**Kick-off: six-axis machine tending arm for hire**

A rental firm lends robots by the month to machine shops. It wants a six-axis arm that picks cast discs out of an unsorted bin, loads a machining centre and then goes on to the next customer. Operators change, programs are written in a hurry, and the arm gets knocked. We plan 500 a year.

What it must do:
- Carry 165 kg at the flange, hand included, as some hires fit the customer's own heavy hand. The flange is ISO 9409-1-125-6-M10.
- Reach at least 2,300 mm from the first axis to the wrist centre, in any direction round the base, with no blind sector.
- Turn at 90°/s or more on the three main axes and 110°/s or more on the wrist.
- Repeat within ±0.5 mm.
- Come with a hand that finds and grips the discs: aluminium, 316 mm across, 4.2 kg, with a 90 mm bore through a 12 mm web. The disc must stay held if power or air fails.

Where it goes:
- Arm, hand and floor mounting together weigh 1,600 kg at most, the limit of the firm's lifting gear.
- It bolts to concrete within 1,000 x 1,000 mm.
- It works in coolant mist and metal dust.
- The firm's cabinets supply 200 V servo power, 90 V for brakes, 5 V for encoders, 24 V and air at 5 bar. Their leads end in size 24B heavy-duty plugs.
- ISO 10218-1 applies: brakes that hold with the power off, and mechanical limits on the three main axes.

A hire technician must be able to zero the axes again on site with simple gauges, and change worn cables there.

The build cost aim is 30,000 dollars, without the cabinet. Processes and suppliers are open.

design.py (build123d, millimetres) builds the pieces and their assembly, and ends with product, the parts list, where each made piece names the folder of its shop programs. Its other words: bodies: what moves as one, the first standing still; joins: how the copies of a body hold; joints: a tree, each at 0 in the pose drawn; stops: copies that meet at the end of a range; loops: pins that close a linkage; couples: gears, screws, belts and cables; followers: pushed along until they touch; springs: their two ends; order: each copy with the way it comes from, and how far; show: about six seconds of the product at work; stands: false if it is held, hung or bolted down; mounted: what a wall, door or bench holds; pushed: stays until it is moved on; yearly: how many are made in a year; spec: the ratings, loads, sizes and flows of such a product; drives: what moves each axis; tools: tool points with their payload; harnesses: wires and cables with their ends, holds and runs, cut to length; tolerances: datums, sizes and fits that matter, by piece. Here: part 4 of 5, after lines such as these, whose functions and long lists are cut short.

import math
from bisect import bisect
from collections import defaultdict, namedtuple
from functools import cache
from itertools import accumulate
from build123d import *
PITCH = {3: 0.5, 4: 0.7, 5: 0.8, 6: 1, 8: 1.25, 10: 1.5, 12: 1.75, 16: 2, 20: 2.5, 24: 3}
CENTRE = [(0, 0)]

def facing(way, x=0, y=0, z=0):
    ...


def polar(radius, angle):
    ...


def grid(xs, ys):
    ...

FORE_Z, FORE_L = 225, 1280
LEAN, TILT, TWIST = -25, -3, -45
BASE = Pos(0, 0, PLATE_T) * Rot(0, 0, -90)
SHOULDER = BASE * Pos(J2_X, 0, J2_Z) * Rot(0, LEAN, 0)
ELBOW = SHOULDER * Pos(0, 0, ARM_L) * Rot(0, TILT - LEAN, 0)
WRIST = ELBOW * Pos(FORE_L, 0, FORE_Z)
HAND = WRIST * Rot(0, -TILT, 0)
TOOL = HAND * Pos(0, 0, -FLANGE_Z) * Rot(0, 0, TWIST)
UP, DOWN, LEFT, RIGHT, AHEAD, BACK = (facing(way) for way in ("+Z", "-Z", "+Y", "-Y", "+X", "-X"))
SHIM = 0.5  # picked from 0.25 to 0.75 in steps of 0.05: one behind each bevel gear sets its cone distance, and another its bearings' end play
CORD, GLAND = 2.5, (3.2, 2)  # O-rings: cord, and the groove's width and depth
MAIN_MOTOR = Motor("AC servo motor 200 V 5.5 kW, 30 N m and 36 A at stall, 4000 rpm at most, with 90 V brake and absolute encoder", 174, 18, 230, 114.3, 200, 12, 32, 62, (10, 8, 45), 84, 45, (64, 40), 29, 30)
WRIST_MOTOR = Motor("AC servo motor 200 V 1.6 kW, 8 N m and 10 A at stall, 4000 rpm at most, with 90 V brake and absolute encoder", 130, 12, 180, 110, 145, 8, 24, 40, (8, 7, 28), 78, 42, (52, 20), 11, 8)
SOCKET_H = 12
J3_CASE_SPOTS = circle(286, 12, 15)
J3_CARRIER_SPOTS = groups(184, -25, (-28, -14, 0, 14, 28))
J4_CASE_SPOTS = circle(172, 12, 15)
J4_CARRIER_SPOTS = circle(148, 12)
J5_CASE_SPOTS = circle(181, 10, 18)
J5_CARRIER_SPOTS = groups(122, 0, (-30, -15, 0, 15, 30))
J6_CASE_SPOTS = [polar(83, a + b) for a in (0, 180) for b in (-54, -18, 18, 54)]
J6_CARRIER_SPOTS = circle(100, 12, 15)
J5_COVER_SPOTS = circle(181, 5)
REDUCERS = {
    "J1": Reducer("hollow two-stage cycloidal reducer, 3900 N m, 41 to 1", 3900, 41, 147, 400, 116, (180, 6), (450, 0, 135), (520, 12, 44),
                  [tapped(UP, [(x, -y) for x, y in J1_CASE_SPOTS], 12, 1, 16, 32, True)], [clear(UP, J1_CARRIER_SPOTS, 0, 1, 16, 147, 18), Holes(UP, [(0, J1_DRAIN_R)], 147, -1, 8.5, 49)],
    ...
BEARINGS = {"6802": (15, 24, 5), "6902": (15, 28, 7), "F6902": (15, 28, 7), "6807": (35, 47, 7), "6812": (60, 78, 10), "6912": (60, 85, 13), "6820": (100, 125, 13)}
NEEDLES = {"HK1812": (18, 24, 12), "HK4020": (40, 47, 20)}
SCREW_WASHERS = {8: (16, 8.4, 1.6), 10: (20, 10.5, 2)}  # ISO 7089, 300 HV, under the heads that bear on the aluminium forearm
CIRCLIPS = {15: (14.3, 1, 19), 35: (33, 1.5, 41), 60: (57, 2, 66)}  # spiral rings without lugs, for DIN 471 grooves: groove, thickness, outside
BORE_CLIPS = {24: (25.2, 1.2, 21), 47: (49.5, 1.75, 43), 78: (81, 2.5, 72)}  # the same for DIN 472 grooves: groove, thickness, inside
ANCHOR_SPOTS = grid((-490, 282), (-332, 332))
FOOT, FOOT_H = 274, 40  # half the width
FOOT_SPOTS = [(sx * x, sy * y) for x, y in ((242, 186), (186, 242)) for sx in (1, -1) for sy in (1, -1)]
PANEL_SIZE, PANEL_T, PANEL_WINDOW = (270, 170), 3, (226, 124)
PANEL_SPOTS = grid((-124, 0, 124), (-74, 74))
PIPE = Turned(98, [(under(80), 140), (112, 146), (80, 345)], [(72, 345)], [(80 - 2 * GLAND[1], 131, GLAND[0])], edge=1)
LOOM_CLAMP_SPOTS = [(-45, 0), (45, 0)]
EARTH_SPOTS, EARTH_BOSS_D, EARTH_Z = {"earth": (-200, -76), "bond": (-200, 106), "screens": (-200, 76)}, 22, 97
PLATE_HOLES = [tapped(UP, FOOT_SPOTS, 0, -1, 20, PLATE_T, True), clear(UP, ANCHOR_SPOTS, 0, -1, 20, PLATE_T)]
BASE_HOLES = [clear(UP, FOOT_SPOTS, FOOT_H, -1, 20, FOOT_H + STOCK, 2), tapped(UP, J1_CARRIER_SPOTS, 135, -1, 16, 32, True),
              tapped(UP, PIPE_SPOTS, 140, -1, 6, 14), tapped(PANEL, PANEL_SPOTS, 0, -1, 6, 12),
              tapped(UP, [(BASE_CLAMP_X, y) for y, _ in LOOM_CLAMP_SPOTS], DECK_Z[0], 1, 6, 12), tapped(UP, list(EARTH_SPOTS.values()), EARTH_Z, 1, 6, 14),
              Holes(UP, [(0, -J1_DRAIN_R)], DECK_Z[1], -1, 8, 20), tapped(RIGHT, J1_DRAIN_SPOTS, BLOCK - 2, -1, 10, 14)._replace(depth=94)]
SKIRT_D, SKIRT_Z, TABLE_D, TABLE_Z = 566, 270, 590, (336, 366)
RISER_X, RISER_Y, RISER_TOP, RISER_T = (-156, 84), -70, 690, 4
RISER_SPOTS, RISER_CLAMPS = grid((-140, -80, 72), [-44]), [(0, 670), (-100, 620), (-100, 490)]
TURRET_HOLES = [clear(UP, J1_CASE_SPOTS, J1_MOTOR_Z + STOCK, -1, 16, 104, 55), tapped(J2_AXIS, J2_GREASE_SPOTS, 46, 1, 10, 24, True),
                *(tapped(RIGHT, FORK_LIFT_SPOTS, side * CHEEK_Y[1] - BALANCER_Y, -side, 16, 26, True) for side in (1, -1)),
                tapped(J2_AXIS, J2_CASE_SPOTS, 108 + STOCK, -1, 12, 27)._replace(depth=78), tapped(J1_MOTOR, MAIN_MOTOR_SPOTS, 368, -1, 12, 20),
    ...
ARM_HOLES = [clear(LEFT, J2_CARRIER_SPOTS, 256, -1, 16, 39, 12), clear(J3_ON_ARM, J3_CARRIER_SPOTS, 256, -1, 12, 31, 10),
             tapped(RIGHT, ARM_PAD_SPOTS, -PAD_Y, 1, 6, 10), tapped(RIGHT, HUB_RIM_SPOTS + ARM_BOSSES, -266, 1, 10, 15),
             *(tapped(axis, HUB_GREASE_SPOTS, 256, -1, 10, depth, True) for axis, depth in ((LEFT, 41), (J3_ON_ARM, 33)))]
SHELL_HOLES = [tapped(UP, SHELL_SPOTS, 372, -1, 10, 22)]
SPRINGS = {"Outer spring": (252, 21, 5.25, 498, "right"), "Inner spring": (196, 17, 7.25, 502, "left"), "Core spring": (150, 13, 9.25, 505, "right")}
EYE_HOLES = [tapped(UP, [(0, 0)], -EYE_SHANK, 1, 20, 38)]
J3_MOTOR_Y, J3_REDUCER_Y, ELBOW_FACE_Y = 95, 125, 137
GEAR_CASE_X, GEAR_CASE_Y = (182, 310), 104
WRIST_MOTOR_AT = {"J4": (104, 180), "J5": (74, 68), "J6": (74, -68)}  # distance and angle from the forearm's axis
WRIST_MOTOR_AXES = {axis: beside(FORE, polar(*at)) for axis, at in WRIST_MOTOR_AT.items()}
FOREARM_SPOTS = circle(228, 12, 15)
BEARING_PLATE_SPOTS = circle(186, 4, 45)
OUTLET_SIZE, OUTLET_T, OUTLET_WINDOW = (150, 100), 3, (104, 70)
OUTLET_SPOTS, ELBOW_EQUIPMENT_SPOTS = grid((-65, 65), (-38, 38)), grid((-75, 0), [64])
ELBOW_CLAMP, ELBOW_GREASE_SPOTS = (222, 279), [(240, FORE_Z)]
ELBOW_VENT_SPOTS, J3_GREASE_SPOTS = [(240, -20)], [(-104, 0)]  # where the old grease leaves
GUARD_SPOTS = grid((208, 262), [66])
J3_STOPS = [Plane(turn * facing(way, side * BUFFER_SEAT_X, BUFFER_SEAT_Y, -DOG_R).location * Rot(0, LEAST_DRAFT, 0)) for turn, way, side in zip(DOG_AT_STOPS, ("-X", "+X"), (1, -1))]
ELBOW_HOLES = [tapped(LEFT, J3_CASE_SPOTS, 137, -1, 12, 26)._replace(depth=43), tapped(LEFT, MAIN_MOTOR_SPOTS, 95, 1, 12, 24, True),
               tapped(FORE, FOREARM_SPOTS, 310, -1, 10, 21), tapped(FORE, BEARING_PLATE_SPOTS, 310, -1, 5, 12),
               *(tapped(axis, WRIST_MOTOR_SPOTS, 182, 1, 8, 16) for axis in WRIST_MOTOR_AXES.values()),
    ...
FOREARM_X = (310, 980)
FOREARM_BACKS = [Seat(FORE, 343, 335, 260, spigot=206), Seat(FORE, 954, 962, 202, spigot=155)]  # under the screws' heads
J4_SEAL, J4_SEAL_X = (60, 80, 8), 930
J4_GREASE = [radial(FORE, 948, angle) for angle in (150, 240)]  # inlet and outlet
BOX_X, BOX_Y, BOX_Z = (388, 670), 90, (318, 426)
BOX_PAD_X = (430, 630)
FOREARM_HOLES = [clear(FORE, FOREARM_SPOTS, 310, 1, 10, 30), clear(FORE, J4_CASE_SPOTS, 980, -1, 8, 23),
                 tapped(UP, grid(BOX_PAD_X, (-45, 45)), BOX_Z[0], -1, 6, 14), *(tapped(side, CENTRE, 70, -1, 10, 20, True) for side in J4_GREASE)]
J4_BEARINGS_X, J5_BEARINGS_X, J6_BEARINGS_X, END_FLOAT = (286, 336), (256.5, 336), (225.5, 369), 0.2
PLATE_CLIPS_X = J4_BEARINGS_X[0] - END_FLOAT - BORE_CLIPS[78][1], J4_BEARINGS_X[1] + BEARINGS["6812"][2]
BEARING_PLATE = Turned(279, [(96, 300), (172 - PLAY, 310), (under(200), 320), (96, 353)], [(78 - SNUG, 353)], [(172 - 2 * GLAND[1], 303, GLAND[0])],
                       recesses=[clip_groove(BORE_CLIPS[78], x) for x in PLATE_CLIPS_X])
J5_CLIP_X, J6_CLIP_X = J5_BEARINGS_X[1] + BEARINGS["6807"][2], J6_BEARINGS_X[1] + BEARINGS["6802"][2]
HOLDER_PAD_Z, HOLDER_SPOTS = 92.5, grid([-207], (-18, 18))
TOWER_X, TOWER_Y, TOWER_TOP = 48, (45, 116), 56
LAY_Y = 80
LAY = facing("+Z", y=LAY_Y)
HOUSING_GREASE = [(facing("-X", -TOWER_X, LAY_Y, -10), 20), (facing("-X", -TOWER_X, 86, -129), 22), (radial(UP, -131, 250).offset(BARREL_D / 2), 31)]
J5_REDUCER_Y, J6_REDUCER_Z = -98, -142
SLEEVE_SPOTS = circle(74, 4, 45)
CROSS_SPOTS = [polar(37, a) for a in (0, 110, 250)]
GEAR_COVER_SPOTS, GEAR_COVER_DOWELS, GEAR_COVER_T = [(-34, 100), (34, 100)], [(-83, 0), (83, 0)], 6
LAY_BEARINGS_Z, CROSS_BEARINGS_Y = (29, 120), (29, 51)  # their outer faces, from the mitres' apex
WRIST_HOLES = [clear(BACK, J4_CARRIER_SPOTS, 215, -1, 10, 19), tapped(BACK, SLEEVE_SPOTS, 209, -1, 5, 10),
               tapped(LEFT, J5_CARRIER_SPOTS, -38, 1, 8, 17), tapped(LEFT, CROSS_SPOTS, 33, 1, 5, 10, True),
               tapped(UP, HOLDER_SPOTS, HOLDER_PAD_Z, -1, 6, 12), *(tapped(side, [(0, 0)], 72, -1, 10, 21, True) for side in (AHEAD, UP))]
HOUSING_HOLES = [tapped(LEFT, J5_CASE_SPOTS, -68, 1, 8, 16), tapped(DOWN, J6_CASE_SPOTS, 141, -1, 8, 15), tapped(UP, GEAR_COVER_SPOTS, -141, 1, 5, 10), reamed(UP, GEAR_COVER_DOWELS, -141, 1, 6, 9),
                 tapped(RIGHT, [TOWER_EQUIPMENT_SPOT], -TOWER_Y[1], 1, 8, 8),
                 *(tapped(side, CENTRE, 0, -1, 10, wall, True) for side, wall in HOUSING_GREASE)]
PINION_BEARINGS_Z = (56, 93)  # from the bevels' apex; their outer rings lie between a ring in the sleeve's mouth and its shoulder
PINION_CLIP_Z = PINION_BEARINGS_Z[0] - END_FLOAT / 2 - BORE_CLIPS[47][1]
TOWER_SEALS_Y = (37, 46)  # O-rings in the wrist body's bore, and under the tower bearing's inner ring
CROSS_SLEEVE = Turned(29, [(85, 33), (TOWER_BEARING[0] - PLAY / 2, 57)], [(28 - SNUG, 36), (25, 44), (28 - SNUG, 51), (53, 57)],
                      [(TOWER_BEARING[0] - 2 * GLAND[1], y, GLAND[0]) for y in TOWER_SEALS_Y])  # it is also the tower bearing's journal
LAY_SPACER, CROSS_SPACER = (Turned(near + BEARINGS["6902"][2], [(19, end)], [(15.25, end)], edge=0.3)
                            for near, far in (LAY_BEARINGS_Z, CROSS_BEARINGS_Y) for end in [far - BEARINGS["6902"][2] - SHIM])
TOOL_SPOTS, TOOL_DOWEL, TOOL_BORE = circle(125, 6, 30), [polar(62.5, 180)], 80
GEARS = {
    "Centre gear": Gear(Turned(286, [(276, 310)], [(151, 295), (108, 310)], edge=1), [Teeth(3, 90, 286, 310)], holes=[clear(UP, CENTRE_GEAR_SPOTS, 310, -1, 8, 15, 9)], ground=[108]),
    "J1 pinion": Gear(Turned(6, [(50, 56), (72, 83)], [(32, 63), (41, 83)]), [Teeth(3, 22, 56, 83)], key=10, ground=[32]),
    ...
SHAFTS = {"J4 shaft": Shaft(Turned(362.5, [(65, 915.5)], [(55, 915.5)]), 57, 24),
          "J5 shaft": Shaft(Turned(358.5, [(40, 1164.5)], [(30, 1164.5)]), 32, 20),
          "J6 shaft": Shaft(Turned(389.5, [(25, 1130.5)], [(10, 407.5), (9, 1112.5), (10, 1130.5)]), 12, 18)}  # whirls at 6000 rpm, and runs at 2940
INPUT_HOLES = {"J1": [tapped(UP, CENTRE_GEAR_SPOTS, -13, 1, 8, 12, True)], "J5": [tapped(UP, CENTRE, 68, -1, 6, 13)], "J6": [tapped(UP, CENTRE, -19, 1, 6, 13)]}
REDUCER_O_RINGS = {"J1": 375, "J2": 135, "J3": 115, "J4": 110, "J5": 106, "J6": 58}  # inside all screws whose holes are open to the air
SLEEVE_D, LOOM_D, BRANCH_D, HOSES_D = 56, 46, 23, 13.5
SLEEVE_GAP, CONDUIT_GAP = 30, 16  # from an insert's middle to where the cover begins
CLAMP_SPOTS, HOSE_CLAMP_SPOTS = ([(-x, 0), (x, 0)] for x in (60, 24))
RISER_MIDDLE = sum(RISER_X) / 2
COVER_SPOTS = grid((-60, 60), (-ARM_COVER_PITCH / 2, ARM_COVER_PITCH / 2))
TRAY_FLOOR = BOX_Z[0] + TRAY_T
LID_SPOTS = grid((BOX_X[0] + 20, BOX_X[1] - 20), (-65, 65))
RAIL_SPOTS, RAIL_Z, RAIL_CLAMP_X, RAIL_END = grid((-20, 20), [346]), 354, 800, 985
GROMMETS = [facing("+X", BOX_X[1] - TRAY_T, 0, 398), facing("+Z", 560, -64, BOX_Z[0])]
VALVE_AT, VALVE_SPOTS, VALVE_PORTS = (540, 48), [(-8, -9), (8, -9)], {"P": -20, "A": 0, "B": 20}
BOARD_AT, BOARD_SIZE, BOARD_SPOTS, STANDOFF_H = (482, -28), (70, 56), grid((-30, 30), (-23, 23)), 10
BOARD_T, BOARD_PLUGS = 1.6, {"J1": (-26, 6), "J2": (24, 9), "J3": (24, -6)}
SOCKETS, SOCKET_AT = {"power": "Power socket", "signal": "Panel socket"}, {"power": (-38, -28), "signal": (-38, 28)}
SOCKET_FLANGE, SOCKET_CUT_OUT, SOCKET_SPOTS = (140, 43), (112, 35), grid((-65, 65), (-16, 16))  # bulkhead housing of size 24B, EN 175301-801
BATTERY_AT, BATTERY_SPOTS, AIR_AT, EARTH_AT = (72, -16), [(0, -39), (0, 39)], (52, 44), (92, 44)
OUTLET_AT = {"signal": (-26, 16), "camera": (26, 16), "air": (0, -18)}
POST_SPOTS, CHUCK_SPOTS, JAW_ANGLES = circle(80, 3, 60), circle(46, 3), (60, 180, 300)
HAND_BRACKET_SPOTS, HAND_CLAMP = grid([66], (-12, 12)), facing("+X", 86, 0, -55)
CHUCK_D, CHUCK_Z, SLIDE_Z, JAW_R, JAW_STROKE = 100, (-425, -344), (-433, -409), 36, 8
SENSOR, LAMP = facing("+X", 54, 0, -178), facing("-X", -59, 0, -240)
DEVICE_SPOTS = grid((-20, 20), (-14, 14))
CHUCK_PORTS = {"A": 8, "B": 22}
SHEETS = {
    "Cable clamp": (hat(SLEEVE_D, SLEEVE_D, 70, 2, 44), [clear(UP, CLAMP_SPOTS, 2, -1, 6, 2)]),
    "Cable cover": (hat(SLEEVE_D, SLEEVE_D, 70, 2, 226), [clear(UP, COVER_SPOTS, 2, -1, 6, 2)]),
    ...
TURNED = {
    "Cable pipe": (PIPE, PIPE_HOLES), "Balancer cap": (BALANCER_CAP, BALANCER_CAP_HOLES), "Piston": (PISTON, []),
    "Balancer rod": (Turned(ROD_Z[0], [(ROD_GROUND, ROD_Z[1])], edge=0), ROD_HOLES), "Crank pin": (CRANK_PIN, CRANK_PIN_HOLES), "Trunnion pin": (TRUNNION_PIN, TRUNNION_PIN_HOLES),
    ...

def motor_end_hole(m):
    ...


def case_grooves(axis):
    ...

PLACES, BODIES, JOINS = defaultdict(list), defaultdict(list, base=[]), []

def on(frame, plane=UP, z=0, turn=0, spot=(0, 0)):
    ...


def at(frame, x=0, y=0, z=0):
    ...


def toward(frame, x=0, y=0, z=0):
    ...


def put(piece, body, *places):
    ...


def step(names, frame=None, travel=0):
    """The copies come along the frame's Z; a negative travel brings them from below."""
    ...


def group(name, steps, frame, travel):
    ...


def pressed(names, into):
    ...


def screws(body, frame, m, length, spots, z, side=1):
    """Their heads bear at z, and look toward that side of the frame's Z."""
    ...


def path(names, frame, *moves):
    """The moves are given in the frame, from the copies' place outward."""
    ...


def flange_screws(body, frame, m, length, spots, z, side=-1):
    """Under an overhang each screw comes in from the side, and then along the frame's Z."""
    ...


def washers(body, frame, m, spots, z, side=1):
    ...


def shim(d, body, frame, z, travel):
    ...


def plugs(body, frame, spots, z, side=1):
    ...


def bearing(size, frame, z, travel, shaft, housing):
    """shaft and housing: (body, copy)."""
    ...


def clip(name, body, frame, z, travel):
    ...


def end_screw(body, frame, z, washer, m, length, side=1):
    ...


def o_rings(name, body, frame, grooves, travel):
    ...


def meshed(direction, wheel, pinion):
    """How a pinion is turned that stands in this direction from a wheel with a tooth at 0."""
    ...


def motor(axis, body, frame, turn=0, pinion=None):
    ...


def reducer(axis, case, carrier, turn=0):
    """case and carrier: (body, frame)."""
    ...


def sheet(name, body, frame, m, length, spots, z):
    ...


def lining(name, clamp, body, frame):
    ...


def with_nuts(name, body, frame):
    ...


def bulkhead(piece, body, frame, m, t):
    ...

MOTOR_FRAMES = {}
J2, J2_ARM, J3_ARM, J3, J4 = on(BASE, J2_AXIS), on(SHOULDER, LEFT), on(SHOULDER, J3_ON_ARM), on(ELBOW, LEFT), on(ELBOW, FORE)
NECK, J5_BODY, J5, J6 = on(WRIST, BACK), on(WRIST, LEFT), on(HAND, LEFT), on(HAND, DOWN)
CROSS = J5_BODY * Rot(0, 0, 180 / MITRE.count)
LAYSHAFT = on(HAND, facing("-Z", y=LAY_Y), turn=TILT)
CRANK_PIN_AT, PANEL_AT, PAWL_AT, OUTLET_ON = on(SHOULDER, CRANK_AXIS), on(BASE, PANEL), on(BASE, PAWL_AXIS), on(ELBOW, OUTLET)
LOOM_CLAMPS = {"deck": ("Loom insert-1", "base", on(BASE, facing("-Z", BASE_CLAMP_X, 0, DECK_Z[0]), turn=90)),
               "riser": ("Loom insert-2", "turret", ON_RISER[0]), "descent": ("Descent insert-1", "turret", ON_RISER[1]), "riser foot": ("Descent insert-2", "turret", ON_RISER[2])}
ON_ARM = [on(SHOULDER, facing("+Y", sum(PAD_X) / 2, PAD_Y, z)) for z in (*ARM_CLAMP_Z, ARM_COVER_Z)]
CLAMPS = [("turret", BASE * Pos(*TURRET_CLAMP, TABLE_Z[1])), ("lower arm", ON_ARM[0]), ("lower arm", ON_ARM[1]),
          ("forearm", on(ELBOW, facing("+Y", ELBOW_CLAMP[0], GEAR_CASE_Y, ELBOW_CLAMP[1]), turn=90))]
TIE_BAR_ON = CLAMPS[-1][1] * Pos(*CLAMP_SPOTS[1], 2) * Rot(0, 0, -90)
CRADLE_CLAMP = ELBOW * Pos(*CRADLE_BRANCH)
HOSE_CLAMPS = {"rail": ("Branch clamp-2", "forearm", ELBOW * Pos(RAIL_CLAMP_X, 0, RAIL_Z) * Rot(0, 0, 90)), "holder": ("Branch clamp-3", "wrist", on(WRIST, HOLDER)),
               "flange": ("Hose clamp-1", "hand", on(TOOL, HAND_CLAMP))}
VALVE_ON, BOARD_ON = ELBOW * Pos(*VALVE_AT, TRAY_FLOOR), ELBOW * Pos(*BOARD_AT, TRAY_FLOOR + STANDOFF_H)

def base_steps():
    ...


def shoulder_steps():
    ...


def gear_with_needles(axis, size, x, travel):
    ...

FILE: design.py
def elbow_steps():
    elbow = [step(put("Elbow housing", "forearm", ELBOW)),
             *group("J3 reducer", reducer("J3", ("forearm", J3 * Pos(0, 0, J3_REDUCER_Y)), ("lower arm", J3_ARM * Pos(0, 0, J3_REDUCER_Y))), J3, 80),
             screws("forearm", J3, 12, 35, J3_CASE_SPOTS, 150), *[step(put("Elbow buffer", "forearm", on(ELBOW, seat)), on(ELBOW, seat), 20) for seat in J3_STOPS]]
    gears, plate = {axis: (f"{axis} shaft", f"{axis} gear-1") for axis in WRIST_MOTOR_AT}, ("forearm", "Bearing plate-1")
    cartridge = [  # built on the bench, open at both ends: each ring is backed while it is pressed, and the front bearings go in under a sleeve that bears on both rings
        step(put("Bearing plate", "forearm", J4)), *o_rings("Gear case seal", "forearm", J4, BEARING_PLATE.grooves, 30), clip("Bore clip 78", "forearm", J4, PLATE_CLIPS_X[0], -20),
        bearing("6812", J4, J4_BEARINGS_X[0], 80, gears["J4"], plate), *gear_with_needles("J4", "HK4020", J5_BEARINGS_X[0], -120),
        step(put("Gear spacer", "J4 shaft", J4), J4, 100), bearing("6812", J4, J4_BEARINGS_X[1], 60, gears["J4"], plate),
        clip("Bore clip 78", "forearm", J4, PLATE_CLIPS_X[1], 50), clip("Circlip 60", "J4 shaft", J4, PLATE_CLIPS_X[1], 50),
        *gear_with_needles("J5", "HK1812", J6_BEARINGS_X[0], -130), bearing("6807", J4, J5_BEARINGS_X[1], 60, gears["J5"], gears["J4"]),
        clip("Bore clip 47", "J4 shaft", J4, J5_CLIP_X, 50), clip("Circlip 35", "J5 shaft", J4, J5_CLIP_X, 50),
        step(put("J6 gear", "J6 shaft", J4), J4, -190), bearing("6802", J4, J6_BEARINGS_X[1], 50, gears["J6"], gears["J5"]),
        clip("Bore clip 24", "J5 shaft", J4, J6_CLIP_X, 40), clip("Circlip 15", "J6 shaft", J4, J6_CLIP_X, 40)]
    steps = [
        *group("elbow", elbow, J3, -260), screws("lower arm", J3_ARM, 12, 35, J3_CARRIER_SPOTS, 246),
        *motor("J3", "forearm", J3 * Pos(0, 0, J3_MOTOR_Y) * Rot(0, 0, 90), -90),
        *group("gear cartridge", cartridge, J4, 120),
        screws("forearm", J4, 5, 12, BEARING_PLATE_SPOTS, 314),
        plugs("forearm", on(ELBOW, RIGHT), ELBOW_GREASE_SPOTS, 174), plugs("forearm", ELBOW, ELBOW_VENT_SPOTS, FORE_Z + 138), plugs("forearm", J3, J3_GREASE_SPOTS, J3_MOTOR_Y, -1),
    ]
    for axis, length in (("J4", 80), ("J5", 40), ("J6", 25)):
        wheel, pinion = (GEARS[f"{axis} {kind}"].teeth[0] for kind in ("gear", "pinion"))
        turn = meshed(WRIST_MOTOR_AT[axis][1], wheel.count, pinion.count)
        steps += motor(axis, "forearm", on(ELBOW, WRIST_MOTOR_AXES[axis], GEAR_CASE_X[0]), turn, (GEARS[f"{axis} pinion"].blank.inside[0][1], "End washer 30", 8, length))
    j4 = J4 * Pos(0, 0, FOREARM_X[1] - REDUCERS["J4"].flange[1])
    rear, front = (back.floor for back in FOREARM_BACKS)
    return steps + [
        step(put("Forearm", "forearm", ELBOW), J4, 110),
        *washers("forearm", J4, 10, FOREARM_SPOTS, rear), screws("forearm", J4, 10, 45, FOREARM_SPOTS, rear + SCREW_WASHERS[10][2]),
        *[step(put(name, name, J4), J4, 920) for name in SHAFTS],
        step(pressed(put("Forearm seal", "forearm", J4 * Pos(0, 0, J4_SEAL_X)), "Forearm-1"), J4, 250),
        *group("J4 reducer", reducer("J4", ("forearm", j4), ("wrist", j4)), J4, 300),
        *washers("forearm", J4, 8, J4_CASE_SPOTS, front, -1), *flange_screws("forearm", J4, 8, 30, J4_CASE_SPOTS, front - SCREW_WASHERS[8][2]),
        *[plugs("forearm", on(ELBOW, side), CENTRE, 69) for side in J4_GREASE],
    ]


def wrist_steps():
    lay, housing, cross, pinion = ("layshaft", "Layshaft-1"), ("bending housing", "Bending housing-1"), ("cross shaft", "Cross shaft-1"), ("J5 shaft", "J5 bevel pinion-1")
    tower = [
        step(put("Bending housing", "bending housing", HAND)),
        bearing("F6902", LAYSHAFT, LAY_BEARINGS_Z[0], -100, lay, housing),
        *group("layshaft", [step(put("Layshaft", "layshaft", LAYSHAFT)), shim(15, "layshaft", LAYSHAFT, 29 - SHIM, 110)], LAYSHAFT, -200),
        step(put("Lay spacer", "layshaft", LAYSHAFT), LAYSHAFT, 110), shim(15, "layshaft", LAYSHAFT, LAY_SPACER.outside[0][1], 40),
        bearing("F6902", LAYSHAFT * Rot(180, 0, 0), -LAY_BEARINGS_Z[1], -40, lay, housing),
        bearing("6912", J5, TOWER_Y[0], -130, ("wrist", None), housing),
        step(put("Lay pinion", "layshaft", LAYSHAFT), LAYSHAFT, 30), *end_screw("layshaft", LAYSHAFT, 132, "End washer 18", 6, 12),
        step(pressed(put("Tower cap", "bending housing", on(HAND, LAY)), "Bending housing-1"), HAND, 20), plugs("bending housing", on(HAND, LAY), CENTRE, TOWER_TOP),
        *[plugs("bending housing", on(HAND, side), CENTRE, 0) for side, _ in HOUSING_GREASE]]
    cartridge = [
        step(put("Cross sleeve", "wrist", J5_BODY)), *[step(put("Tower seal", "wrist", J5_BODY * Pos(0, 0, y + GLAND[0] / 2)), J5_BODY, 30) for y in TOWER_SEALS_Y],
        bearing("6902", J5_BODY, 29, -20, cross, ("wrist", "Cross sleeve-1")),
        *group("cross shaft and shim", [step(put("Cross shaft", "cross shaft", CROSS)), shim(15, "cross shaft", CROSS, 29 - SHIM, 40)], CROSS, -50),
        step(put("Cross spacer", "cross shaft", CROSS), CROSS, 30), shim(15, "cross shaft", CROSS, CROSS_SPACER.outside[0][1], 30),
        bearing("6902", J5_BODY, 44, 20, ("cross shaft with J5", None), ("wrist", "Cross sleeve-1")),
        shim(15, "cross shaft", CROSS, 51, 20), step(put("Cross mitre", "cross shaft", CROSS * Pos(0, 0, LAY_Y) * Rot(180, 0, 0)), CROSS, 20),
        *end_screw("cross shaft", CROSS, 61.5, "End washer 18", 6, 12)]
    mitre = "J6 shaft", "J6 mitre pinion-1"  # runs in both ends of the J5 pinion, on a span of 90
    inner = [step(put("J6 mitre pinion", "J6 shaft", NECK)), shim(15, "J6 shaft", NECK, 38 - SHIM, 140),
             *[bearing("6802", NECK, z, 140, shaft, pinion) for z, shaft in ((38, mitre), (43, ("J6 shaft with J5", None)))]]
    front, rear = PINION_BEARINGS_Z
    outer = [step(put("J5 bevel pinion", "J5 shaft", NECK)), shim(35, "J5 shaft", NECK, front - SHIM, 90),
             clip("Bore clip 47", "wrist", NECK, PINION_CLIP_Z, 90),  # it waits behind the pinion's head, and goes into its groove once the sleeve is on
             bearing("6807", NECK, front, 90, pinion, ("wrist", "Pinion sleeve-1")),
             step(put("Pinion spacer", "J5 shaft", NECK), NECK, 80), bearing("6807", NECK, rear, 50, pinion, ("wrist", "Pinion sleeve-1")),
             shim(35, "J5 shaft", NECK, 100, 40), clip("Circlip 35", "J5 shaft", NECK, 100 + SHIM, 40),
             *group("J6 mitre pinion", inner, NECK, -140), bearing("6802", NECK, 130, 50, mitre, pinion),
             shim(15, "J6 shaft", NECK, 135, 40), clip("Circlip 15", "J6 shaft", NECK, 135 + SHIM, 40), step(put("Pinion sleeve", "wrist", NECK), NECK, 90)]
    wheel_turn, gear_turn = 180 / GEARS["J5 bevel wheel"].bevel.count, meshed(90, 24, 56) - TILT * 24 / 56
    wheel, gear = J5_BODY * Rot(0, 0, wheel_turn) * Rot(180, 0, 0), J6 * Rot(0, 0, gear_turn)
    j5 = reducer("J5", ("bending housing", J5 * Pos(0, 0, J5_REDUCER_Y)), ("wrist", J5_BODY * Pos(0, 0, J5_REDUCER_Y)), wheel_turn + TILT)
    j5 += [shim(18, "J5 input", wheel, 44, -30), step(put("J5 bevel wheel", "J5 input", wheel), wheel, -30), *end_screw("J5 input", wheel, 29, "End washer 24", 6, 14, -1)]
    j6 = reducer("J6", *[(body, J6 * Pos(0, 0, -J6_REDUCER_Z) * Rot(0, 0, turn)) for body, turn in (("bending housing", 0), ("hand", -TWIST))], gear_turn)
    j6 += [step(put("J6 input gear", "J6 input", gear), gear, -30), *end_screw("J6 input", gear, 122, "End washer 24", 6, 14, -1)]
    wrist = [
        step(put("Wrist body", "wrist", WRIST)), *[plugs("wrist", on(WRIST, side), CENTRE, 71) for side in (AHEAD, UP)], *group("bending housing", tower, on(WRIST, AHEAD), 200),
        *group("cross shaft", cartridge, J5_BODY, -170), screws("wrist", J5_BODY, 5, 12, CROSS_SPOTS, 29, -1),
        *group("bevel pinions", outer, NECK, 210), screws("wrist", NECK, 5, 12, SLEEVE_SPOTS, 214),
        *group("J5 reducer", j5, J5, -90), screws("bending housing", J5, 8, 20, J5_CASE_SPOTS, -75.5, -1), screws("wrist", J5_BODY, 8, 65, J5_CARRIER_SPOTS, -89, -1),
        step(put("J5 cover", "bending housing", J5), J5, -30), screws("bending housing", J5, 5, 12, J5_COVER_SPOTS, -90, -1),
        step(pressed(put("Dowel 6x14", "bending housing", *[HAND * Pos(*spot, -147) for spot in GEAR_COVER_DOWELS]), "Bending housing-1"), HAND, -20),
        step(put("Gear cover", "bending housing", HAND), HAND, -20), screws("bending housing", HAND, 5, 12, GEAR_COVER_SPOTS, -147, -1),
        *group("J6 reducer", j6, J6, 50), screws("bending housing", J6, 8, 25, J6_CASE_SPOTS, 154.5),
        step(put("Tool flange", "hand", TOOL), TOOL, -20), screws("hand", TOOL, 8, 20, J6_CARRIER_SPOTS, 8.5, -1)]
    return [*group("wrist", wrist, J4, 180), *flange_screws("wrist", NECK, 10, 30, J4_CARRIER_SPOTS, 200)]


def hand_steps():
    stem = [step(put("Hand plate", "hand", TOOL)), step(put("Hand post", "hand", *[TOOL * Pos(*spot) for spot in POST_SPOTS]), TOOL, -20), screws("hand", TOOL, 8, 20, POST_SPOTS, -8.5)]
    sensor, lamp, jaws = on(TOOL, SENSOR), on(TOOL, LAMP), [(f"jaw {k + 1}", TOOL * Rot(0, 0, angle)) for k, angle in enumerate(JAW_ANGLES)]
    devices = [step(put("Sensor bracket", "hand", TOOL)),
               step([name for part in ("case", "lens", "laser") for name in put(f"Sensor {part}", "hand", sensor)], sensor, 20), screws("hand", sensor, 5, 10, DEVICE_SPOTS, -3, -1),
               step(put("Lamp", "hand", lamp), lamp, 20), screws("hand", lamp, 5, 10, DEVICE_SPOTS, -3, -1)]
    steps = [
        step(pressed(put("Dowel 10x24", "hand", TOOL * Pos(*TOOL_DOWEL[0], -12)), "Tool flange-1"), TOOL, -20),
        *group("hand stem", stem, TOOL, -30), screws("hand", TOOL, 10, 25, TOOL_SPOTS, -14, -1),
        *group("hand bracket", with_nuts("Hand bracket", "hand", TOOL), TOOL, -70), screws("hand", TOOL, 6, 16, HAND_BRACKET_SPOTS, -17, -1),
        step(put("Hand stem", "hand", TOOL), TOOL, -290), *group("sensor", devices, TOOL, -170),
        step(put("Chuck mount", "hand", TOOL), TOOL, -20), screws("hand", TOOL, 8, 30, POST_SPOTS, -300, -1),
        step(put("Chuck", "hand", TOOL) + [name for jaw in jaws for name in put("Chuck slide", *jaw)], TOOL, -20), screws("hand", TOOL, 6, 60, CHUCK_SPOTS, -393, -1)]
    for body, frame in jaws:
        steps += [step(put("Jaw", body, frame * Pos(JAW_R, 0)), TOOL, -20), screws(body, frame, 8, 45, [(JAW_R, 0)], -468, -1)]
    return steps


def cover_steps():
    panel = [*with_nuts("Connector panel", "base", PANEL_AT), *bulkhead("Air bulkhead", "base", PANEL_AT * Pos(*AIR_AT), 12, PANEL_T),
             *[s for kind, spot in SOCKET_AT.items() for s in sheet(SOCKETS[kind], "base", PANEL_AT * Pos(*spot, PANEL_T), 4, 10, SOCKET_SPOTS, 4)],
             *sheet("Battery box", "base", PANEL_AT * Pos(*BATTERY_AT, PANEL_T), 4, 8, BATTERY_SPOTS, 3),
             *end_screw("base", PANEL_AT * Pos(*EARTH_AT), 0, "Earth lock washer", 6, 8, -1)]
    outlet = [step(put("Outlet plate", "forearm", OUTLET_ON))]
    for kind, spot in OUTLET_AT.items():
        outlet += bulkhead(f"{kind.capitalize()} bulkhead", "forearm", OUTLET_ON * Pos(*spot), 12 if kind == "air" else 16, OUTLET_T)
    riser = with_nuts("Cable riser", "turret", BASE * Pos(RISER_MIDDLE, 0) * Rot(0, 0, 90))
    loom_clamps = []
    for k, (insert, body, frame) in enumerate(LOOM_CLAMPS.values(), 1):
        clamp = sheet("Loom clamp", body, frame, 6, 12, LOOM_CLAMP_SPOTS, 2)
        if k == len(LOOM_CLAMPS):  # the lowest on the riser is reached under the balancer's rod
            clamp = [path(s["put"], BASE, (0, 120, 0), (0, 0, 400)) for s in clamp]
        loom_clamps += [step(lining(insert.split("-")[0], f"Loom clamp-{k}", body, frame), frame, 20), *clamp]
    return [
        # The base stands on an open stand: the loom is clamped from below, and plugged into panel and outlet plate before they are shut.
        *group("cable riser", riser, BASE, 400), screws("turret", BASE, 6, 14, RISER_SPOTS, TABLE_Z[1] + RISER_T),
        *loom_clamps,
        *[s for spot in EARTH_SPOTS.values() for s in end_screw("base", BASE * Pos(*spot), EARTH_Z, "Earth lock washer", 6, 12, -1)],
        *group("connector panel", panel, PANEL_AT, 40), screws("base", PANEL_AT, 6, 12, PANEL_SPOTS, PANEL_T),
        *group("outlet", outlet, OUTLET_ON, 40), screws("forearm", OUTLET_ON, 5, 12, OUTLET_SPOTS, OUTLET_T),
        *[step(lining("Clamp insert", f"Cable clamp-{k}", body, frame), frame, 60) for k, (body, frame) in enumerate(CLAMPS, 1)],
        *[path(names, CRADLE_CLAMP, (0, 0, 25), (0, -150, 0)) for names in (lining("Branch insert", "Branch clamp-1", "forearm", CRADLE_CLAMP), put("Branch clamp", "forearm", CRADLE_CLAMP))],
        screws("forearm", CRADLE_CLAMP, 5, 8, HOSE_CLAMP_SPOTS, 1.5),
        *[s for body, frame in CLAMPS[:-1] for s in sheet("Cable clamp", body, frame, 6, 10, CLAMP_SPOTS, 2)],
        *sheet("Cable clamp", *CLAMPS[-1], 6, 10, CLAMP_SPOTS[:1], 2), *sheet("Tie bar", "forearm", TIE_BAR_ON, 6, 14, CENTRE, 3),
        *sheet("Cable cover", "lower arm", ON_ARM[2], 6, 10, COVER_SPOTS, 2),
        step(put("Elbow guard", "forearm", ELBOW * Pos(226, 0) * Rot(0, 0, 90)), J3, 120), screws("forearm", ELBOW, 6, 12, GUARD_SPOTS, 365),
        *group("box tray", with_nuts("Box tray", "forearm", ELBOW), ELBOW, 60), screws("forearm", ELBOW, 6, 12, grid(BOX_PAD_X, (-45, 45)), TRAY_FLOOR),
        *[step(put("Grommet", "forearm", on(ELBOW, plane)), on(ELBOW, plane), 20) for plane in GROMMETS],
        *group("cable rail", with_nuts("Cable rail", "forearm", ELBOW), J4, 20), screws("forearm", on(ELBOW, AHEAD), 6, 12, RAIL_SPOTS, BOX_X[1] + 4),
        *group("cable holder", with_nuts("Cable holder", "wrist", WRIST), WRIST, 20), screws("wrist", WRIST, 6, 14, HOLDER_SPOTS, HOLDER_PAD_Z + 4),
        *sheet("Valve", "forearm", VALVE_ON, 3, 22, VALVE_SPOTS, 18),
        step(put("Standoff", "forearm", *[BOARD_ON * Pos(*spot, -STANDOFF_H) for spot in BOARD_SPOTS]), ELBOW, 110),
        *sheet("Hand board", "forearm", BOARD_ON, 3, 6, BOARD_SPOTS, BOARD_T),
        *[step(lining("Hose insert", *HOSE_CLAMPS[name]), HOSE_CLAMPS[name][2], 40) for name in ("rail", "holder")],
        *[s for copy, body, frame in HOSE_CLAMPS.values() for s in sheet(copy.split("-")[0], body, frame, 5, 8, HOSE_CLAMP_SPOTS, 1.5)],
        step(put("Box lid", "forearm", ELBOW * Pos(sum(BOX_X) / 2, 0) * Rot(0, 0, 90)), ELBOW, 140), screws("forearm", ELBOW, 5, 8, LID_SPOTS, BOX_Z[1]),
        step(put("Floor plate", "base", BASE), BASE, -50), *flange_screws("base", BASE, 20, 65, FOOT_SPOTS, FOOT_H - 2, 1),
        step(put("Anchor", "base", *[BASE * Pos(*spot) for spot in ANCHOR_SPOTS]), BASE, 40),
    ]


ORDER = base_steps() + shoulder_steps() + elbow_steps() + wrist_steps() + hand_steps() + cover_steps()
ORDER.append(step(put("Work disc", "disc", TOOL), TOOL, -40) | {"aside": {
    name: [JAW_STROKE * v for v in toward(TOOL, *polar(-1, angle))] for k, angle in enumerate(JAW_ANGLES) for name in BODIES[f"jaw {k + 1}"]}})

# ---------------------------------------------------------------- wiring
# The controller, with the mains breaker and the fuses of each rail, stands in a cabinet of its own; all cables end at the base's panel.
#   200 V three-phase from six servo amplifiers, power socket: J1 to J3 36 A (AWG8), J4 to J6 10 A (AWG14) at stall, each with its earth
#   90 V DC from the brake relay, power socket: six brakes, 0.4 A each; the stop buttons drop the amplifiers' contactor and this relay
#   5 V DC and a serial pair from the servo card, signal socket: six encoders, 0.3 A each; 6 V from the battery box keeps their count,
#   and both its poles are spliced to them inside the base
#   24 V DC and two outputs, signal socket: through the outlet plate to the hand board (fuse 1 A), which switches valve and lamp
# signal socket: through the outlet plate to the sensor
#   earth, power socket: to a bare boss on the base; a strap from a second boss bonds the panel
#   screens of the six encoder cables and the camera's: on the shell and pin 8 of each M12 plug, unbroken through the outlet plate, and by their
#   drains on pins 39 to 45 of the signal socket; there they are spliced to a third boss on the base
#   air at 5 bar: panel, outlet plate, valve, gripper. At rest the valve feeds A and spreads the jaws, so a power cut keeps the disc;
#   if the air fails, the gripper's own spring holds it
def spot_on(frame, x=0, y=0, z=0):
    return [round(v, 1) for v in at(frame, x, y, z)]


def end(copy, by, frame, side=1, **more):
    return {"on": copy, "by": by, "at": spot_on(frame), "out": toward(frame, z=side), "row": toward(frame, y=1), **more}


def saddle(copy, frame, height):
    return {"by": copy, "at": spot_on(frame, z=height), "along": toward(frame, y=1)}


def breakout(frame, point, along):
    return {"at": spot_on(frame, *point), "along": toward(frame, *along)}


def led(frame, *points):
    return [spot_on(frame, *point) for point in points]


def run(start, finish, *points, **more):
    return {"via": [start, FREE_LENGTHS[f"{start}, {finish}"], *points, finish]} | ({"cover": "braid"} if finish.endswith(" power") else {}) | more


FREE_LENGTHS = {
    "panel, power": 160, "panel, signal": 135, "panel, air in": 195, "panel, battery": 225, "panel, panel earth": 245, "panel, backup": 150,
    "panel, return": 150, "panel, drains": 150, "panel, earth": 145, "panel, bond": 165, "panel, screens": 145, "panel, deck": 112,
    "deck, riser": 840, "riser, crown": 105, "crown, descent": 150, "descent, riser foot": 130, "riser foot, table": 370,
    "crown, J1": 230, "J1, J1 power": 165, "J1, J1 encoder": 185, "J1, J2": 345,
    "J2, J2 power": 140, "J2, J2 encoder": 180, "past table, before arm foot": 715, "past arm foot, cover": 203,
    "cover, before arm head": 317, "past arm head, before elbow": 812,
    "wrist motors, J4 power": 250, "wrist motors, J4 encoder": 215, "wrist motors, J5 power": 215, "wrist motors, J5 encoder": 165,
    "wrist motors, J6 power": 160, "wrist motors, J6 encoder": 235, "wrist motors, cradle": 505, "cradle, J3": 64, "J3, J3 power": 360,
    "J3, J3 encoder": 310, "J3, hand": 290, "J3, camera": 335, "J3, air out": 320, "forearm, outlet": 105, "forearm, picture": 125,
    "forearm, air": 165, "forearm, box": 390, "box, board": 145, "box, light": 95, "box, valve P": 125, "box, valve A": 115, "box, valve B": 110,
    "box, rail": 250, "past rail, before holder": 1400, "holder, flange": 1180, "flange, stem": 40, "stem, sensor": 250, "stem, lamp": 285,
    "stem, chuck A": 300, "stem, chuck B": 310, "switch, coil": 115, "elbow, strap": 314, "strap, wrist motors": 206,
}


def arm_harness():
    behind = {kind: OUTLET_ON * Pos(*spot, OUTLET_T - 18) for kind, spot in OUTLET_AT.items()}
    ends = {kind: end(SOCKETS[kind] + "-1", f"heavy-duty {pins}", PANEL_AT * Pos(*SOCKET_AT[kind], PANEL_T - 10) * Rot(0, 0, 90), -1, amps=amps, mm2=mm2, keyed="unlike inserts", fitted_in_place=True)
            for kind, pins, amps, mm2 in (("power", 37, 40, 10), ("signal", 46, 16, 4))}
    ends |= {"air in": end("Air bulkhead-1", "fitting", PANEL_AT * Pos(*AIR_AT, PANEL_T - 18), -1), "air out": end("Air bulkhead-2", "fitting", behind["air"], -1),
             "battery": end("Battery box-1", "JST XH 2", PANEL_AT * Pos(*BATTERY_AT, PANEL_T), -1),
             **{name: end(f"Earth lock washer-{k + 1}", "ring M6", PLACES["Earth lock washer"][k] * Rot(0, -90, 0) * Rot(0, 0, 90)) for k, name in enumerate(["panel earth", *EARTH_SPOTS])},
             **{name: {"by": "splice", "at": spot_on(BASE, -430, y, 150), "along": toward(BASE, x=1)} for name, y in (("backup", 15), ("return", -10), ("drains", 40))},
             "hand": end("Signal bulkhead-1", "M12 4", behind["signal"], -1, keyed="4 pins"), "camera": end("Camera bulkhead-1", "M12 8", behind["camera"], -1, keyed="8 pins")}
    wires = [["PE", "power.37", "earth.1", "AWG8 flex green-yellow"], ["PE", "bond.1", "panel earth.1", "AWG8 flex green-yellow"], ["SCREEN", "drains.1", "screens.1", "AWG14 flex pink"],
             *[["SCREEN", f"signal.{FIRST_DRAIN + k}", "drains.1", "AWG22 flex pink"] for k in range(7)],
             ["+6V", "battery.1", "backup.1", "AWG24 flex red", 0.01], ["0V", "battery.2", "return.1", "AWG24 flex black", 0.01]]
    cables = [{"kind": "black PU hose 6x4", "d": 6, "from": "air in", "to": "air out"}]
    for k, (axis, (frame, m, unit)) in enumerate(sorted(MOTOR_FRAMES.items())):
        plug, gauge, amps = ("M40 6", "AWG8 silicone", 36) if m is MAIN_MOTOR else ("M17 6", "AWG14 PTFE", 10)
        ends[f"{axis} power"] = end(unit[0], plug, frame * Pos(0, m.socket[0], -m.length - SOCKET_H), -1, keyed="length and label")
        ends[f"{axis} encoder"] = end(unit[4], "M12 8", frame * Pos(0, m.cap / 4, -m.length - m.cap_length - SOCKET_H), -1, keyed="length and label")
        cores = [(f"{axis} {phase}", f"{gauge} flex 600 V {colour}", amps) for phase, colour in zip("UVW", ("red", "white", "black"))]
        cores += [("PE", f"{gauge} flex 600 V green-yellow", 0), (f"{axis} BRAKE+", "AWG20 flex brown", 0.4), (f"{axis} BRAKE-", "AWG20 flex blue", 0.4)]
        wires += [[net, f"power.{6 * k + pin}", f"{axis} power.{pin}", wire, load] for pin, (net, wire, load) in enumerate(cores, 1)]
        nets = {"+5V": 0.3, f"{axis} DATA+": 0, "0V": 0.3, f"{axis} DATA-": 0, "+6V": 0, "SCREEN": 0}
        cables.append(cable("5x0.25 screened", "signal", f"{axis} encoder", nets, [*range(5 * k + 1, 5 * k + 6), FIRST_DRAIN + k], ENCODER_PINS))
        wires += [["+6V", "backup.1", f"signal.{5 * k + 5}", "AWG24 flex red", 0.01], ["0V", "return.1", f"signal.{5 * k + 3}", "AWG24 flex black", 0.01]]
    cables += [cable("4x0.25", "signal", "hand", HAND_NETS, range(31, 35), HAND_PINS), cable("4x0.14 screened", "signal", "camera", CAMERA_NETS, [*range(35, 39), FIRST_DRAIN + 6], CAMERA_PINS)]
    clamps = "table", "arm foot", "arm head", "elbow"
    holds = {name: saddle(f"Clamp insert-{k + 1}", frame, SLEEVE_D / 2) for k, (name, (_, frame)) in enumerate(zip(clamps, CLAMPS))}
    holds |= {name: saddle(insert, frame, LOOM_D / 2) for name, (insert, _, frame) in LOOM_CLAMPS.items()}
    holds |= {"cradle": saddle("Branch insert-1", CRADLE_CLAMP, BRANCH_D / 2), "panel": breakout(BASE, (-320, 0, 80), (1, 0, 0)), "crown": breakout(BASE, (-52, -47, 750), (-1, 0, 0)),
              "J1": breakout(BASE, (-120, -205, 740), (0.65, -0.7, 0.3)), "J2": breakout(BASE, (160, -330, 690), (1, -0.3, 0)),
              "cover": saddle("Cable cover-1", ON_ARM[2], SLEEVE_D / 2), "strap": breakout(TIE_BAR_ON, (-132, 0, -19), (-1, 0, 0)) | {"tie": "Tie bar-1"},
              "wrist motors": breakout(ELBOW, (-110, 50, 225), (-1, -0.5, 0)), "J3": breakout(ELBOW, (140, -165, 88), (0, -1, -0.3))}
    sleeve, bare = f"light grey sleeve {SLEEVE_D - 1}", []
    for k, (name, (_, frame), way) in enumerate(zip(clamps, CLAMPS, (1, -1, -1, -1))):  # the wide sleeves end short of the inserts
        for word, side in [("before", -way)] * (k > 0) + [("past", way)] * (k < 3):
            holds[f"{word} {name}"] = breakout(frame, (0, side * SLEEVE_GAP, SLEEVE_D / 2), (0, way, 0))
            bare.append([name, SLEEVE_GAP, f"{word} {name}"])
    runs = [
        *[run("panel", name) for name in ("power", "signal", "air in", "battery", "panel earth", "backup", "return", "drains", *EARTH_SPOTS)], run("panel", "deck"),
        # J1 twists the 560 from the pipe's foot to the riser's clamp by 320 degrees a metre. The cables lie loose and greased there, with no sleeve, so that each twists by itself.
        run("deck", "riser", *led(BASE, (-130, 0, 56), (-58, 0, 42), (2, 0, 120), (2, -6, 250), (0, -12, 345), (0, -36, 480))),
        run("riser", "crown"), run("crown", "descent", cover="sleeve"), run("descent", "riser foot", cover="sleeve"),
        run("riser foot", "table", *led(BASE, (-102, -38, 430), (-102, 5, 394), (-70, 62, 386), (5, 70, 388)), cover="sleeve"),
        run("crown", "J1", *led(BASE, (-115, -68, 750), (-142, -135, 738)), cover="braid"),
        run("J1", "J1 power", *led(BASE, (-50, -232, 755))), run("J1", "J1 encoder", *led(BASE, (-50, -200, 770))),
        run("J1", "J2", *led(BASE, (-70, -275, 745), (50, -305, 715)), cover="braid"),
        run("J2", "J2 power", *led(BASE, (220, -325, 675))), run("J2", "J2 encoder", *led(BASE, (250, -350, 675))),
        *bare, run("past table", "before arm foot", *led(BASE, (50, 250, 410)), *led(SHOULDER, (-215, 305, -112), (-126, 305, -47), (-62, 305, 58), (-23, 302, 172)), cover=sleeve),
        run("past arm foot", "cover", cover=sleeve), run("cover", "before arm head", cover=sleeve),
        run("past arm head", "before elbow", *led(SHOULDER, (-66, 300, 970), (-171, 290, 1057), (-175, 230, 1160)), *led(ELBOW, (-110, 170, 225), (5, 145, 270)), cover=sleeve),
        run("elbow", "strap", *led(ELBOW, (262, 139, 273), (283, 147, 241), (250, 145, 208), (178, 132, 220), (150, 119, 220), (120, 91, 219)), cover="braid"), run("strap", "wrist motors", cover="braid"),
        *[run("wrist motors", f"{axis} {kind}", *led(ELBOW, (-155, 0.7 * y + 8, FORE_Z + 0.6 * (z + up))))
          for axis in WRIST_MOTOR_AT for y, z in [polar(*WRIST_MOTOR_AT[axis])] for kind, up in (("power", 52), ("encoder", 20))],
        run("wrist motors", "cradle", *led(ELBOW, (-165, 0, 190), (-120, -55, 135), (70, -56, 120), (130, -62, 100)), cover="braid"), run("cradle", "J3"),
        run("J3", "J3 power", *led(ELBOW, (80, -275, 55), (-35, -285, 25))), run("J3", "J3 encoder", *led(ELBOW, (90, -270, 45), (10, -295, 8))),
        *[run("J3", name, *led(ELBOW, (150, -200, 45), (170, -150, z), (205, y - 45, z))) for name, y, z in (("hand", -46, 20), ("camera", 6, 30), ("air out", -20, 2))],
    ]
    return {"name": "Arm", "after": "Jaw-3", "ends": ends, "holds": holds, "runs": runs, "wires": wires, "cables": cables}


def hand_harness():
    ahead = {kind: OUTLET_ON * Pos(*spot, OUTLET_T + 20) for kind, spot in OUTLET_AT.items()}
    ends = {"outlet": end("Signal bulkhead-1", "M12 4", ahead["signal"], keyed="4 pins"), "picture": end("Camera bulkhead-1", "M12 8", ahead["camera"], keyed="8 pins"),
            "air": end("Air bulkhead-2", "fitting", ahead["air"]), "board": {"board": "Hand board-1", "ref": "J1"}, "light": {"board": "Hand board-1", "ref": "J3"},
            "sensor": end("Sensor case-1", "M12 8", on(on(TOOL, SENSOR), facing("+Y", z=14), 36), keyed="8 pins"), "lamp": end("Lamp-1", "M8 3", on(on(TOOL, LAMP), facing("-Y", z=7), 42))}
    ends |= {f"valve {port}": end("Valve-1", "fitting", VALVE_ON * Pos(x, 3, 30)) for port, x in VALVE_PORTS.items()}
    ends |= {f"chuck {port}": end("Chuck-1", "fitting", TOOL * Pos(59, y, -360)) for port, y in CHUCK_PORTS.items()}
    rail, holder, flange = (frame for *_, frame in HOSE_CLAMPS.values())
    holds = {"rail": saddle("Hose insert-1", rail, BRANCH_D / 2), "holder": saddle("Hose insert-2", holder, BRANCH_D / 2), "flange": saddle("Hose clamp-1", flange, HOSES_D / 2),
             "past rail": breakout(rail, (0, -CONDUIT_GAP, BRANCH_D / 2), (0, -1, 0)), "before holder": breakout(holder, (0, -CONDUIT_GAP, BRANCH_D / 2), (0, 1, 0))}
    holds |= {"forearm": breakout(ELBOW, (440, -50, 75), (1, -0.3, 0.7)), "box": breakout(ELBOW, (575, -35, 392), (0.7, 0.7, 0.2)), "stem": breakout(TOOL, (92.8, 0, -95), (0, 0, -1))}
    runs = [
        *[run("forearm", name) for name in ("outlet", "picture", "air")],
        run("forearm", "box", *led(ELBOW, (525, -95, 180), (552, -88, 260), (560, -64, 320)), cover="braid"), *[run("box", name) for name in ("board", "light", "valve P", "valve A", "valve B")],
        run("box", "rail", *led(ELBOW, (668, 0, 398), (735, 0, 378)), cover="braid"),
        # A corrugated conduit, shut in between the two inserts, keeps J4's loop above the rail.
        # The loop leans out to the right, and has the length to wind a full turn round the forearm either way
        ["rail", CONDUIT_GAP, "past rail"], ["holder", CONDUIT_GAP, "before holder"],
        run("past rail", "before holder", *led(ELBOW, (880, -5, 390), (905, -25, 475), (845, -60, 605), (780, -95, 740), (845, -135, 880),
                                               (970, -140, 900), (1075, -115, 805), (1045, -75, 655), (975, -45, 550), (965, -20, 455)), cover="conduit 17"),
        run("holder", "flange", *led(WRIST, (-205, -25, 120), (-170, -115, 70), (-175, -185, -100), (-160, -215, -330), (-60, -180, -380), (5, -140, -220), (45, -100, -165)), cover="spiral"), run("flange", "stem"),
        run("stem", "sensor", *led(TOOL, (94, -30, -130), (90, -64, -98), (78, -55, -55), (68, -20, -50))), run("stem", "lamp", *led(TOOL, (82, -35, -138), (40, -70, -130), (-40, -55, -120))),
        *[run("stem", f"chuck {port}", *led(TOOL, (92, y + 34, -160), (80, y + 30, -280))) for port, y in CHUCK_PORTS.items()],
    ]
    cables = [cable("4x0.25", "outlet", "board", HAND_NETS, HAND_PINS, (1, 4, 2, 3)), cable("4x0.14 screened", "picture", "sensor", CAMERA_NETS, CAMERA_PINS, CAMERA_PINS),
              cable("3x0.25", "light", "lamp", {"+24VF": 0.2, "LAMP": 0.2, "0V": 0}, (1, 2, 3), LAMP_PINS, ("brown", "black", "blue")),
              *[{"kind": "black PU hose 6x4", "d": 6, "from": a, "to": b} for a, b in (("air", "valve P"), ("valve A", "chuck A"), ("valve B", "chuck B"))]]
    return {"name": "Hand", "after": "Hand board-1", "ends": ends, "holds": holds, "runs": runs, "cables": cables}


def cable(kind, start, finish, nets, first_pins, last_pins, colours=("brown", "white", "blue", "black", "grey")):
    colours = iter(colours)
    cores = [[net, str(first), str(last), "drain" if net == "SCREEN" else next(colours), amps] for (net, amps), first, last in zip(nets.items(), first_pins, last_pins)]
    return {"kind": f"{kind} robot cable", "from": start, "to": finish, "cores": cores}


HAND_NETS, HAND_PINS = {"+24V": 0.35, "LIGHT": 0.01, "0V": 0.35, "GRIP": 0.01}, (1, 2, 3, 4)  # M12, A-coded, in the order of IEC 60947-5-2
CAMERA_NETS, CAMERA_PINS = {"+24V CAMERA": 0.25, "VIDEO+": 0, "0V CAMERA": 0.25, "VIDEO-": 0, "SCREEN": 0}, (2, 5, 7, 6, 8)  # M12 with eight pins, which takes no plug of four
LAMP_PINS = (1, 4, 3)  # M8 with three contacts, IEC 61076-2-104: supply, switched line, 0 V
ENCODER_PINS, FIRST_DRAIN = (2, 5, 7, 6, 1, 8), 39
HARNESSES = [arm_harness(), hand_harness(), {
    "name": "Valve", "after": "Hand board-1",
    "ends": {"switch": {"board": "Hand board-1", "ref": "J2"}, "coil": end("Valve-1", "lead", VALVE_ON * Pos(-60, 0, 24), pitch=4)},
    "runs": [run("switch", "coil", *led(VALVE_ON, (-47, -33, 55)), cover="twisted")],
    "wires": [["+24VF", "switch.1", "coil.1", "AWG24 red", 0.1], ["VALVE", "switch.2", "coil.2", "AWG24 black", 0.1]]}]

# ---------------------------------------------------------------- list of pieces
YELLOW, GREY, DARK = "#f7d117 paint", "#55504a paint", "blackened steel"
IRON, DUCTILE, A356, ALLOY, C45, CASE_STEEL = "cast iron", "ductile iron", "aluminium A356", "aluminium 6061-T6", "steel C45", "case-hardening steel 16MnCr5"
PIECES = {}


def threads(patterns):
    return [{"male": False, "d": h.tap, "pitch": PITCH[h.tap], "from": at(h.plane.location, *spot, h.z), "to": at(h.plane.location, *spot, h.z + h.way * h.thread)}
            for h in patterns if h.tap for spot in h.spots]


def thread(d, z0, z1, male=True, pitch=None):
    return {"male": male, "d": d, "pitch": pitch or PITCH[d], "from": [0, 0, z0], "to": [0, 0, z1]}


def made(name, material, finish, holes=()):
    PIECES[name] = {"folder": name.lower().replace(" ", "_"), "material": material, "finish": finish} | ({"threads": threads(holes)} if threads(holes) else {})


def bought(name, what, material, finish, grams, **more):
    PIECES[name] = {"bought": what, "material": material, "finish": finish, "grams": round(grams, 1)} | {key: value for key, value in more.items() if value}


made("Floor plate", "mild steel S235", "#2e2b24 paint", PLATE_HOLES)
made("Base", IRON, GREY, BASE_HOLES)
made("Turret", DUCTILE, YELLOW, TURRET_HOLES)
made("Lower arm", DUCTILE, YELLOW, ARM_HOLES)
made("Balancer shell", DUCTILE, YELLOW, SHELL_HOLES)
made("Elbow housing", A356, YELLOW, ELBOW_HOLES)
made("Forearm", A356, YELLOW, FOREARM_HOLES)
made("Wrist body", DUCTILE, YELLOW, WRIST_HOLES)
made("Bending housing", DUCTILE, YELLOW, HOUSING_HOLES)
made("Rod eye", C45, DARK, EYE_HOLES)
made("Stop pawl", "structural steel S355", DARK)
made("Gear cover", "mild steel S235", DARK)
made("Hand board", "FR4", "green plastic")
for name, material, finish in (
        ("Cable pipe", C45, DARK), ("Balancer cap", "structural steel S355", YELLOW), ("Piston", "structural steel S355", DARK), ("Balancer rod", "hardened shaft steel", "chrome"),
        ("Crank pin", "alloy steel 42CrMo4", DARK), ("Trunnion pin", "alloy steel 42CrMo4", DARK), ("Bearing plate", ALLOY, "aluminium"), ("Pinion sleeve", C45, DARK),
        *((f"{name} spacer", C45, "bright steel") for name in ("Pinion", "Gear", "Lay", "Cross")),
        ("Cross sleeve", C45, DARK), ("Tower cap", C45, YELLOW), ("J5 cover", ALLOY, "aluminium"), ("Tool flange", C45, DARK),
        ("Hand plate", ALLOY, "aluminium"), ("Hand post", "stainless steel 303", "stainless steel"), ("Hand stem", "mild steel S235", DARK),
        ("Chuck mount", ALLOY, "aluminium"), ("Jaw", CASE_STEEL, "bright steel"), ("Guide tube", C45, YELLOW)):
    made(name, material, finish, TURNED[name][1])
for name, gear in GEARS.items():
    made(name, CASE_STEEL, "ground steel", gear.holes)
for name in SHAFTS:
    made(name, "alloy steel 42CrMo4", DARK)
for name in SPRINGS:
    made(name, "spring steel", "black paint")
for name, (_, holes) in SHEETS.items():
    dark, plated = name in ("Cable rail", "Cable holder", "Hand bracket", "Sensor bracket"), name in ("Loom clamp", "Branch clamp", "Hose clamp", "Tie bar", "Cable riser")
    made(name, "steel DC01", "#33302b paint" if dark else "zinc steel" if plated else GREY if name == "Connector panel" else YELLOW, holes)

for size, m in (("Main", MAIN_MOTOR), ("Wrist", WRIST_MOTOR)):
    for part, material, finish, share in (("frame", "aluminium", "black paint", 0.17), ("stator", "steel", "copper", 0.41), ("rotor", "steel", "bright steel", 0.27),
                                          ("brake", "steel", "zinc steel", 0.12), ("bearing", "bearing steel", "ground steel", 0.01),
                                          ("encoder", "FR4", "green plastic", 0.002), ("cap", "PBT-GF30", "#c4202a plastic", 0.008)):
        bought(f"{size} motor {part}", m.name, material, finish, 1000 * m.kg * share, threads=threads([motor_end_hole(m)] * (part == "rotor")))
    bought(f"{size} motor seal", f"O-ring {m.pilot + 3:.0f} x {CORD} NBR", "rubber NBR", "black rubber", 2)
for axis, r in REDUCERS.items():
    shares = dict(case=0.26, carrier=0.43, bearing=0.025, input=0.02, disc=0.08, crank=0.027) if r.cranks else dict(case=0.34, carrier=0.58, bearing=0.025, input=0.03)
    holes = {"case": r.case_holes, "carrier": r.carrier_holes, "input": INPUT_HOLES.get(axis, ())}
    for part, share in shares.items():
        bought(f"{axis} reducer {part}", r.name, "steel", "#1c1b1a paint" if part in ("case", "carrier") else "ground steel", 1000 * r.kg * share, threads=threads(holes.get(part, ())))
    bought(f"{axis} reducer seal", r.name, "rubber NBR", "black rubber", r.carrier / 5)
    bought(f"{axis} face seal", f"O-ring {REDUCER_O_RINGS[axis]} x {CORD} NBR", "rubber NBR", "black rubber", REDUCER_O_RINGS[axis] / 50)
PILOT_SEALS = {f"{axis} case seal": case_grooves(axis)[0][0] for axis in REDUCERS} | {"Pipe foot seal": PIPE.grooves[0][0], "Gear case seal": BEARING_PLATE.grooves[0][0],
                                                                                     "Tower seal": CROSS_SLEEVE.grooves[0][0]}
for name, bore in PILOT_SEALS.items():
    bought(name, f"O-ring {bore} x {CORD} NBR", "rubber NBR", "black rubber", bore / 50)
bought("J1 reducer input bearing", REDUCERS["J1"].name, "bearing steel", "ground steel", 310)
for (size, (d, outside, width)), grams in zip(BEARINGS.items(), (7, 16, 18, 29, 105, 195, 310)):
    clearance = "C4" if size in ("6802", "6807") else "CN" if size == "6912" else "C3"  # between two gears both rings are tight
    for which, share in (("inner", 0.3), ("outer", 0.7)):
        bought(f"Bearing {size} {which} ring", f"ball bearing {size}, sealed, clearance {clearance}, {d} x {outside} x {width}", "bearing steel", "ground steel", grams * share)
for (size, (d, outside, width)), grams in zip(NEEDLES.items(), (13, 52)):
    bought(f"Needle bearing {size}", f"drawn cup needle bearing {size}, {d} x {outside} x {width}", "bearing steel", "bright steel", grams)
for name, kind, sizes in (("Circlip", "shaft", CIRCLIPS), ("Bore clip", "bore", BORE_CLIPS)):
    for d, (groove, t, _) in sizes.items():
        bought(f"{name} {d}", f"spiral {kind} circlip without lugs, {d} x {t:g}, groove {groove:g} x {t + 0.1:g}", "spring steel", DARK, d * d / 300, flexible=True)
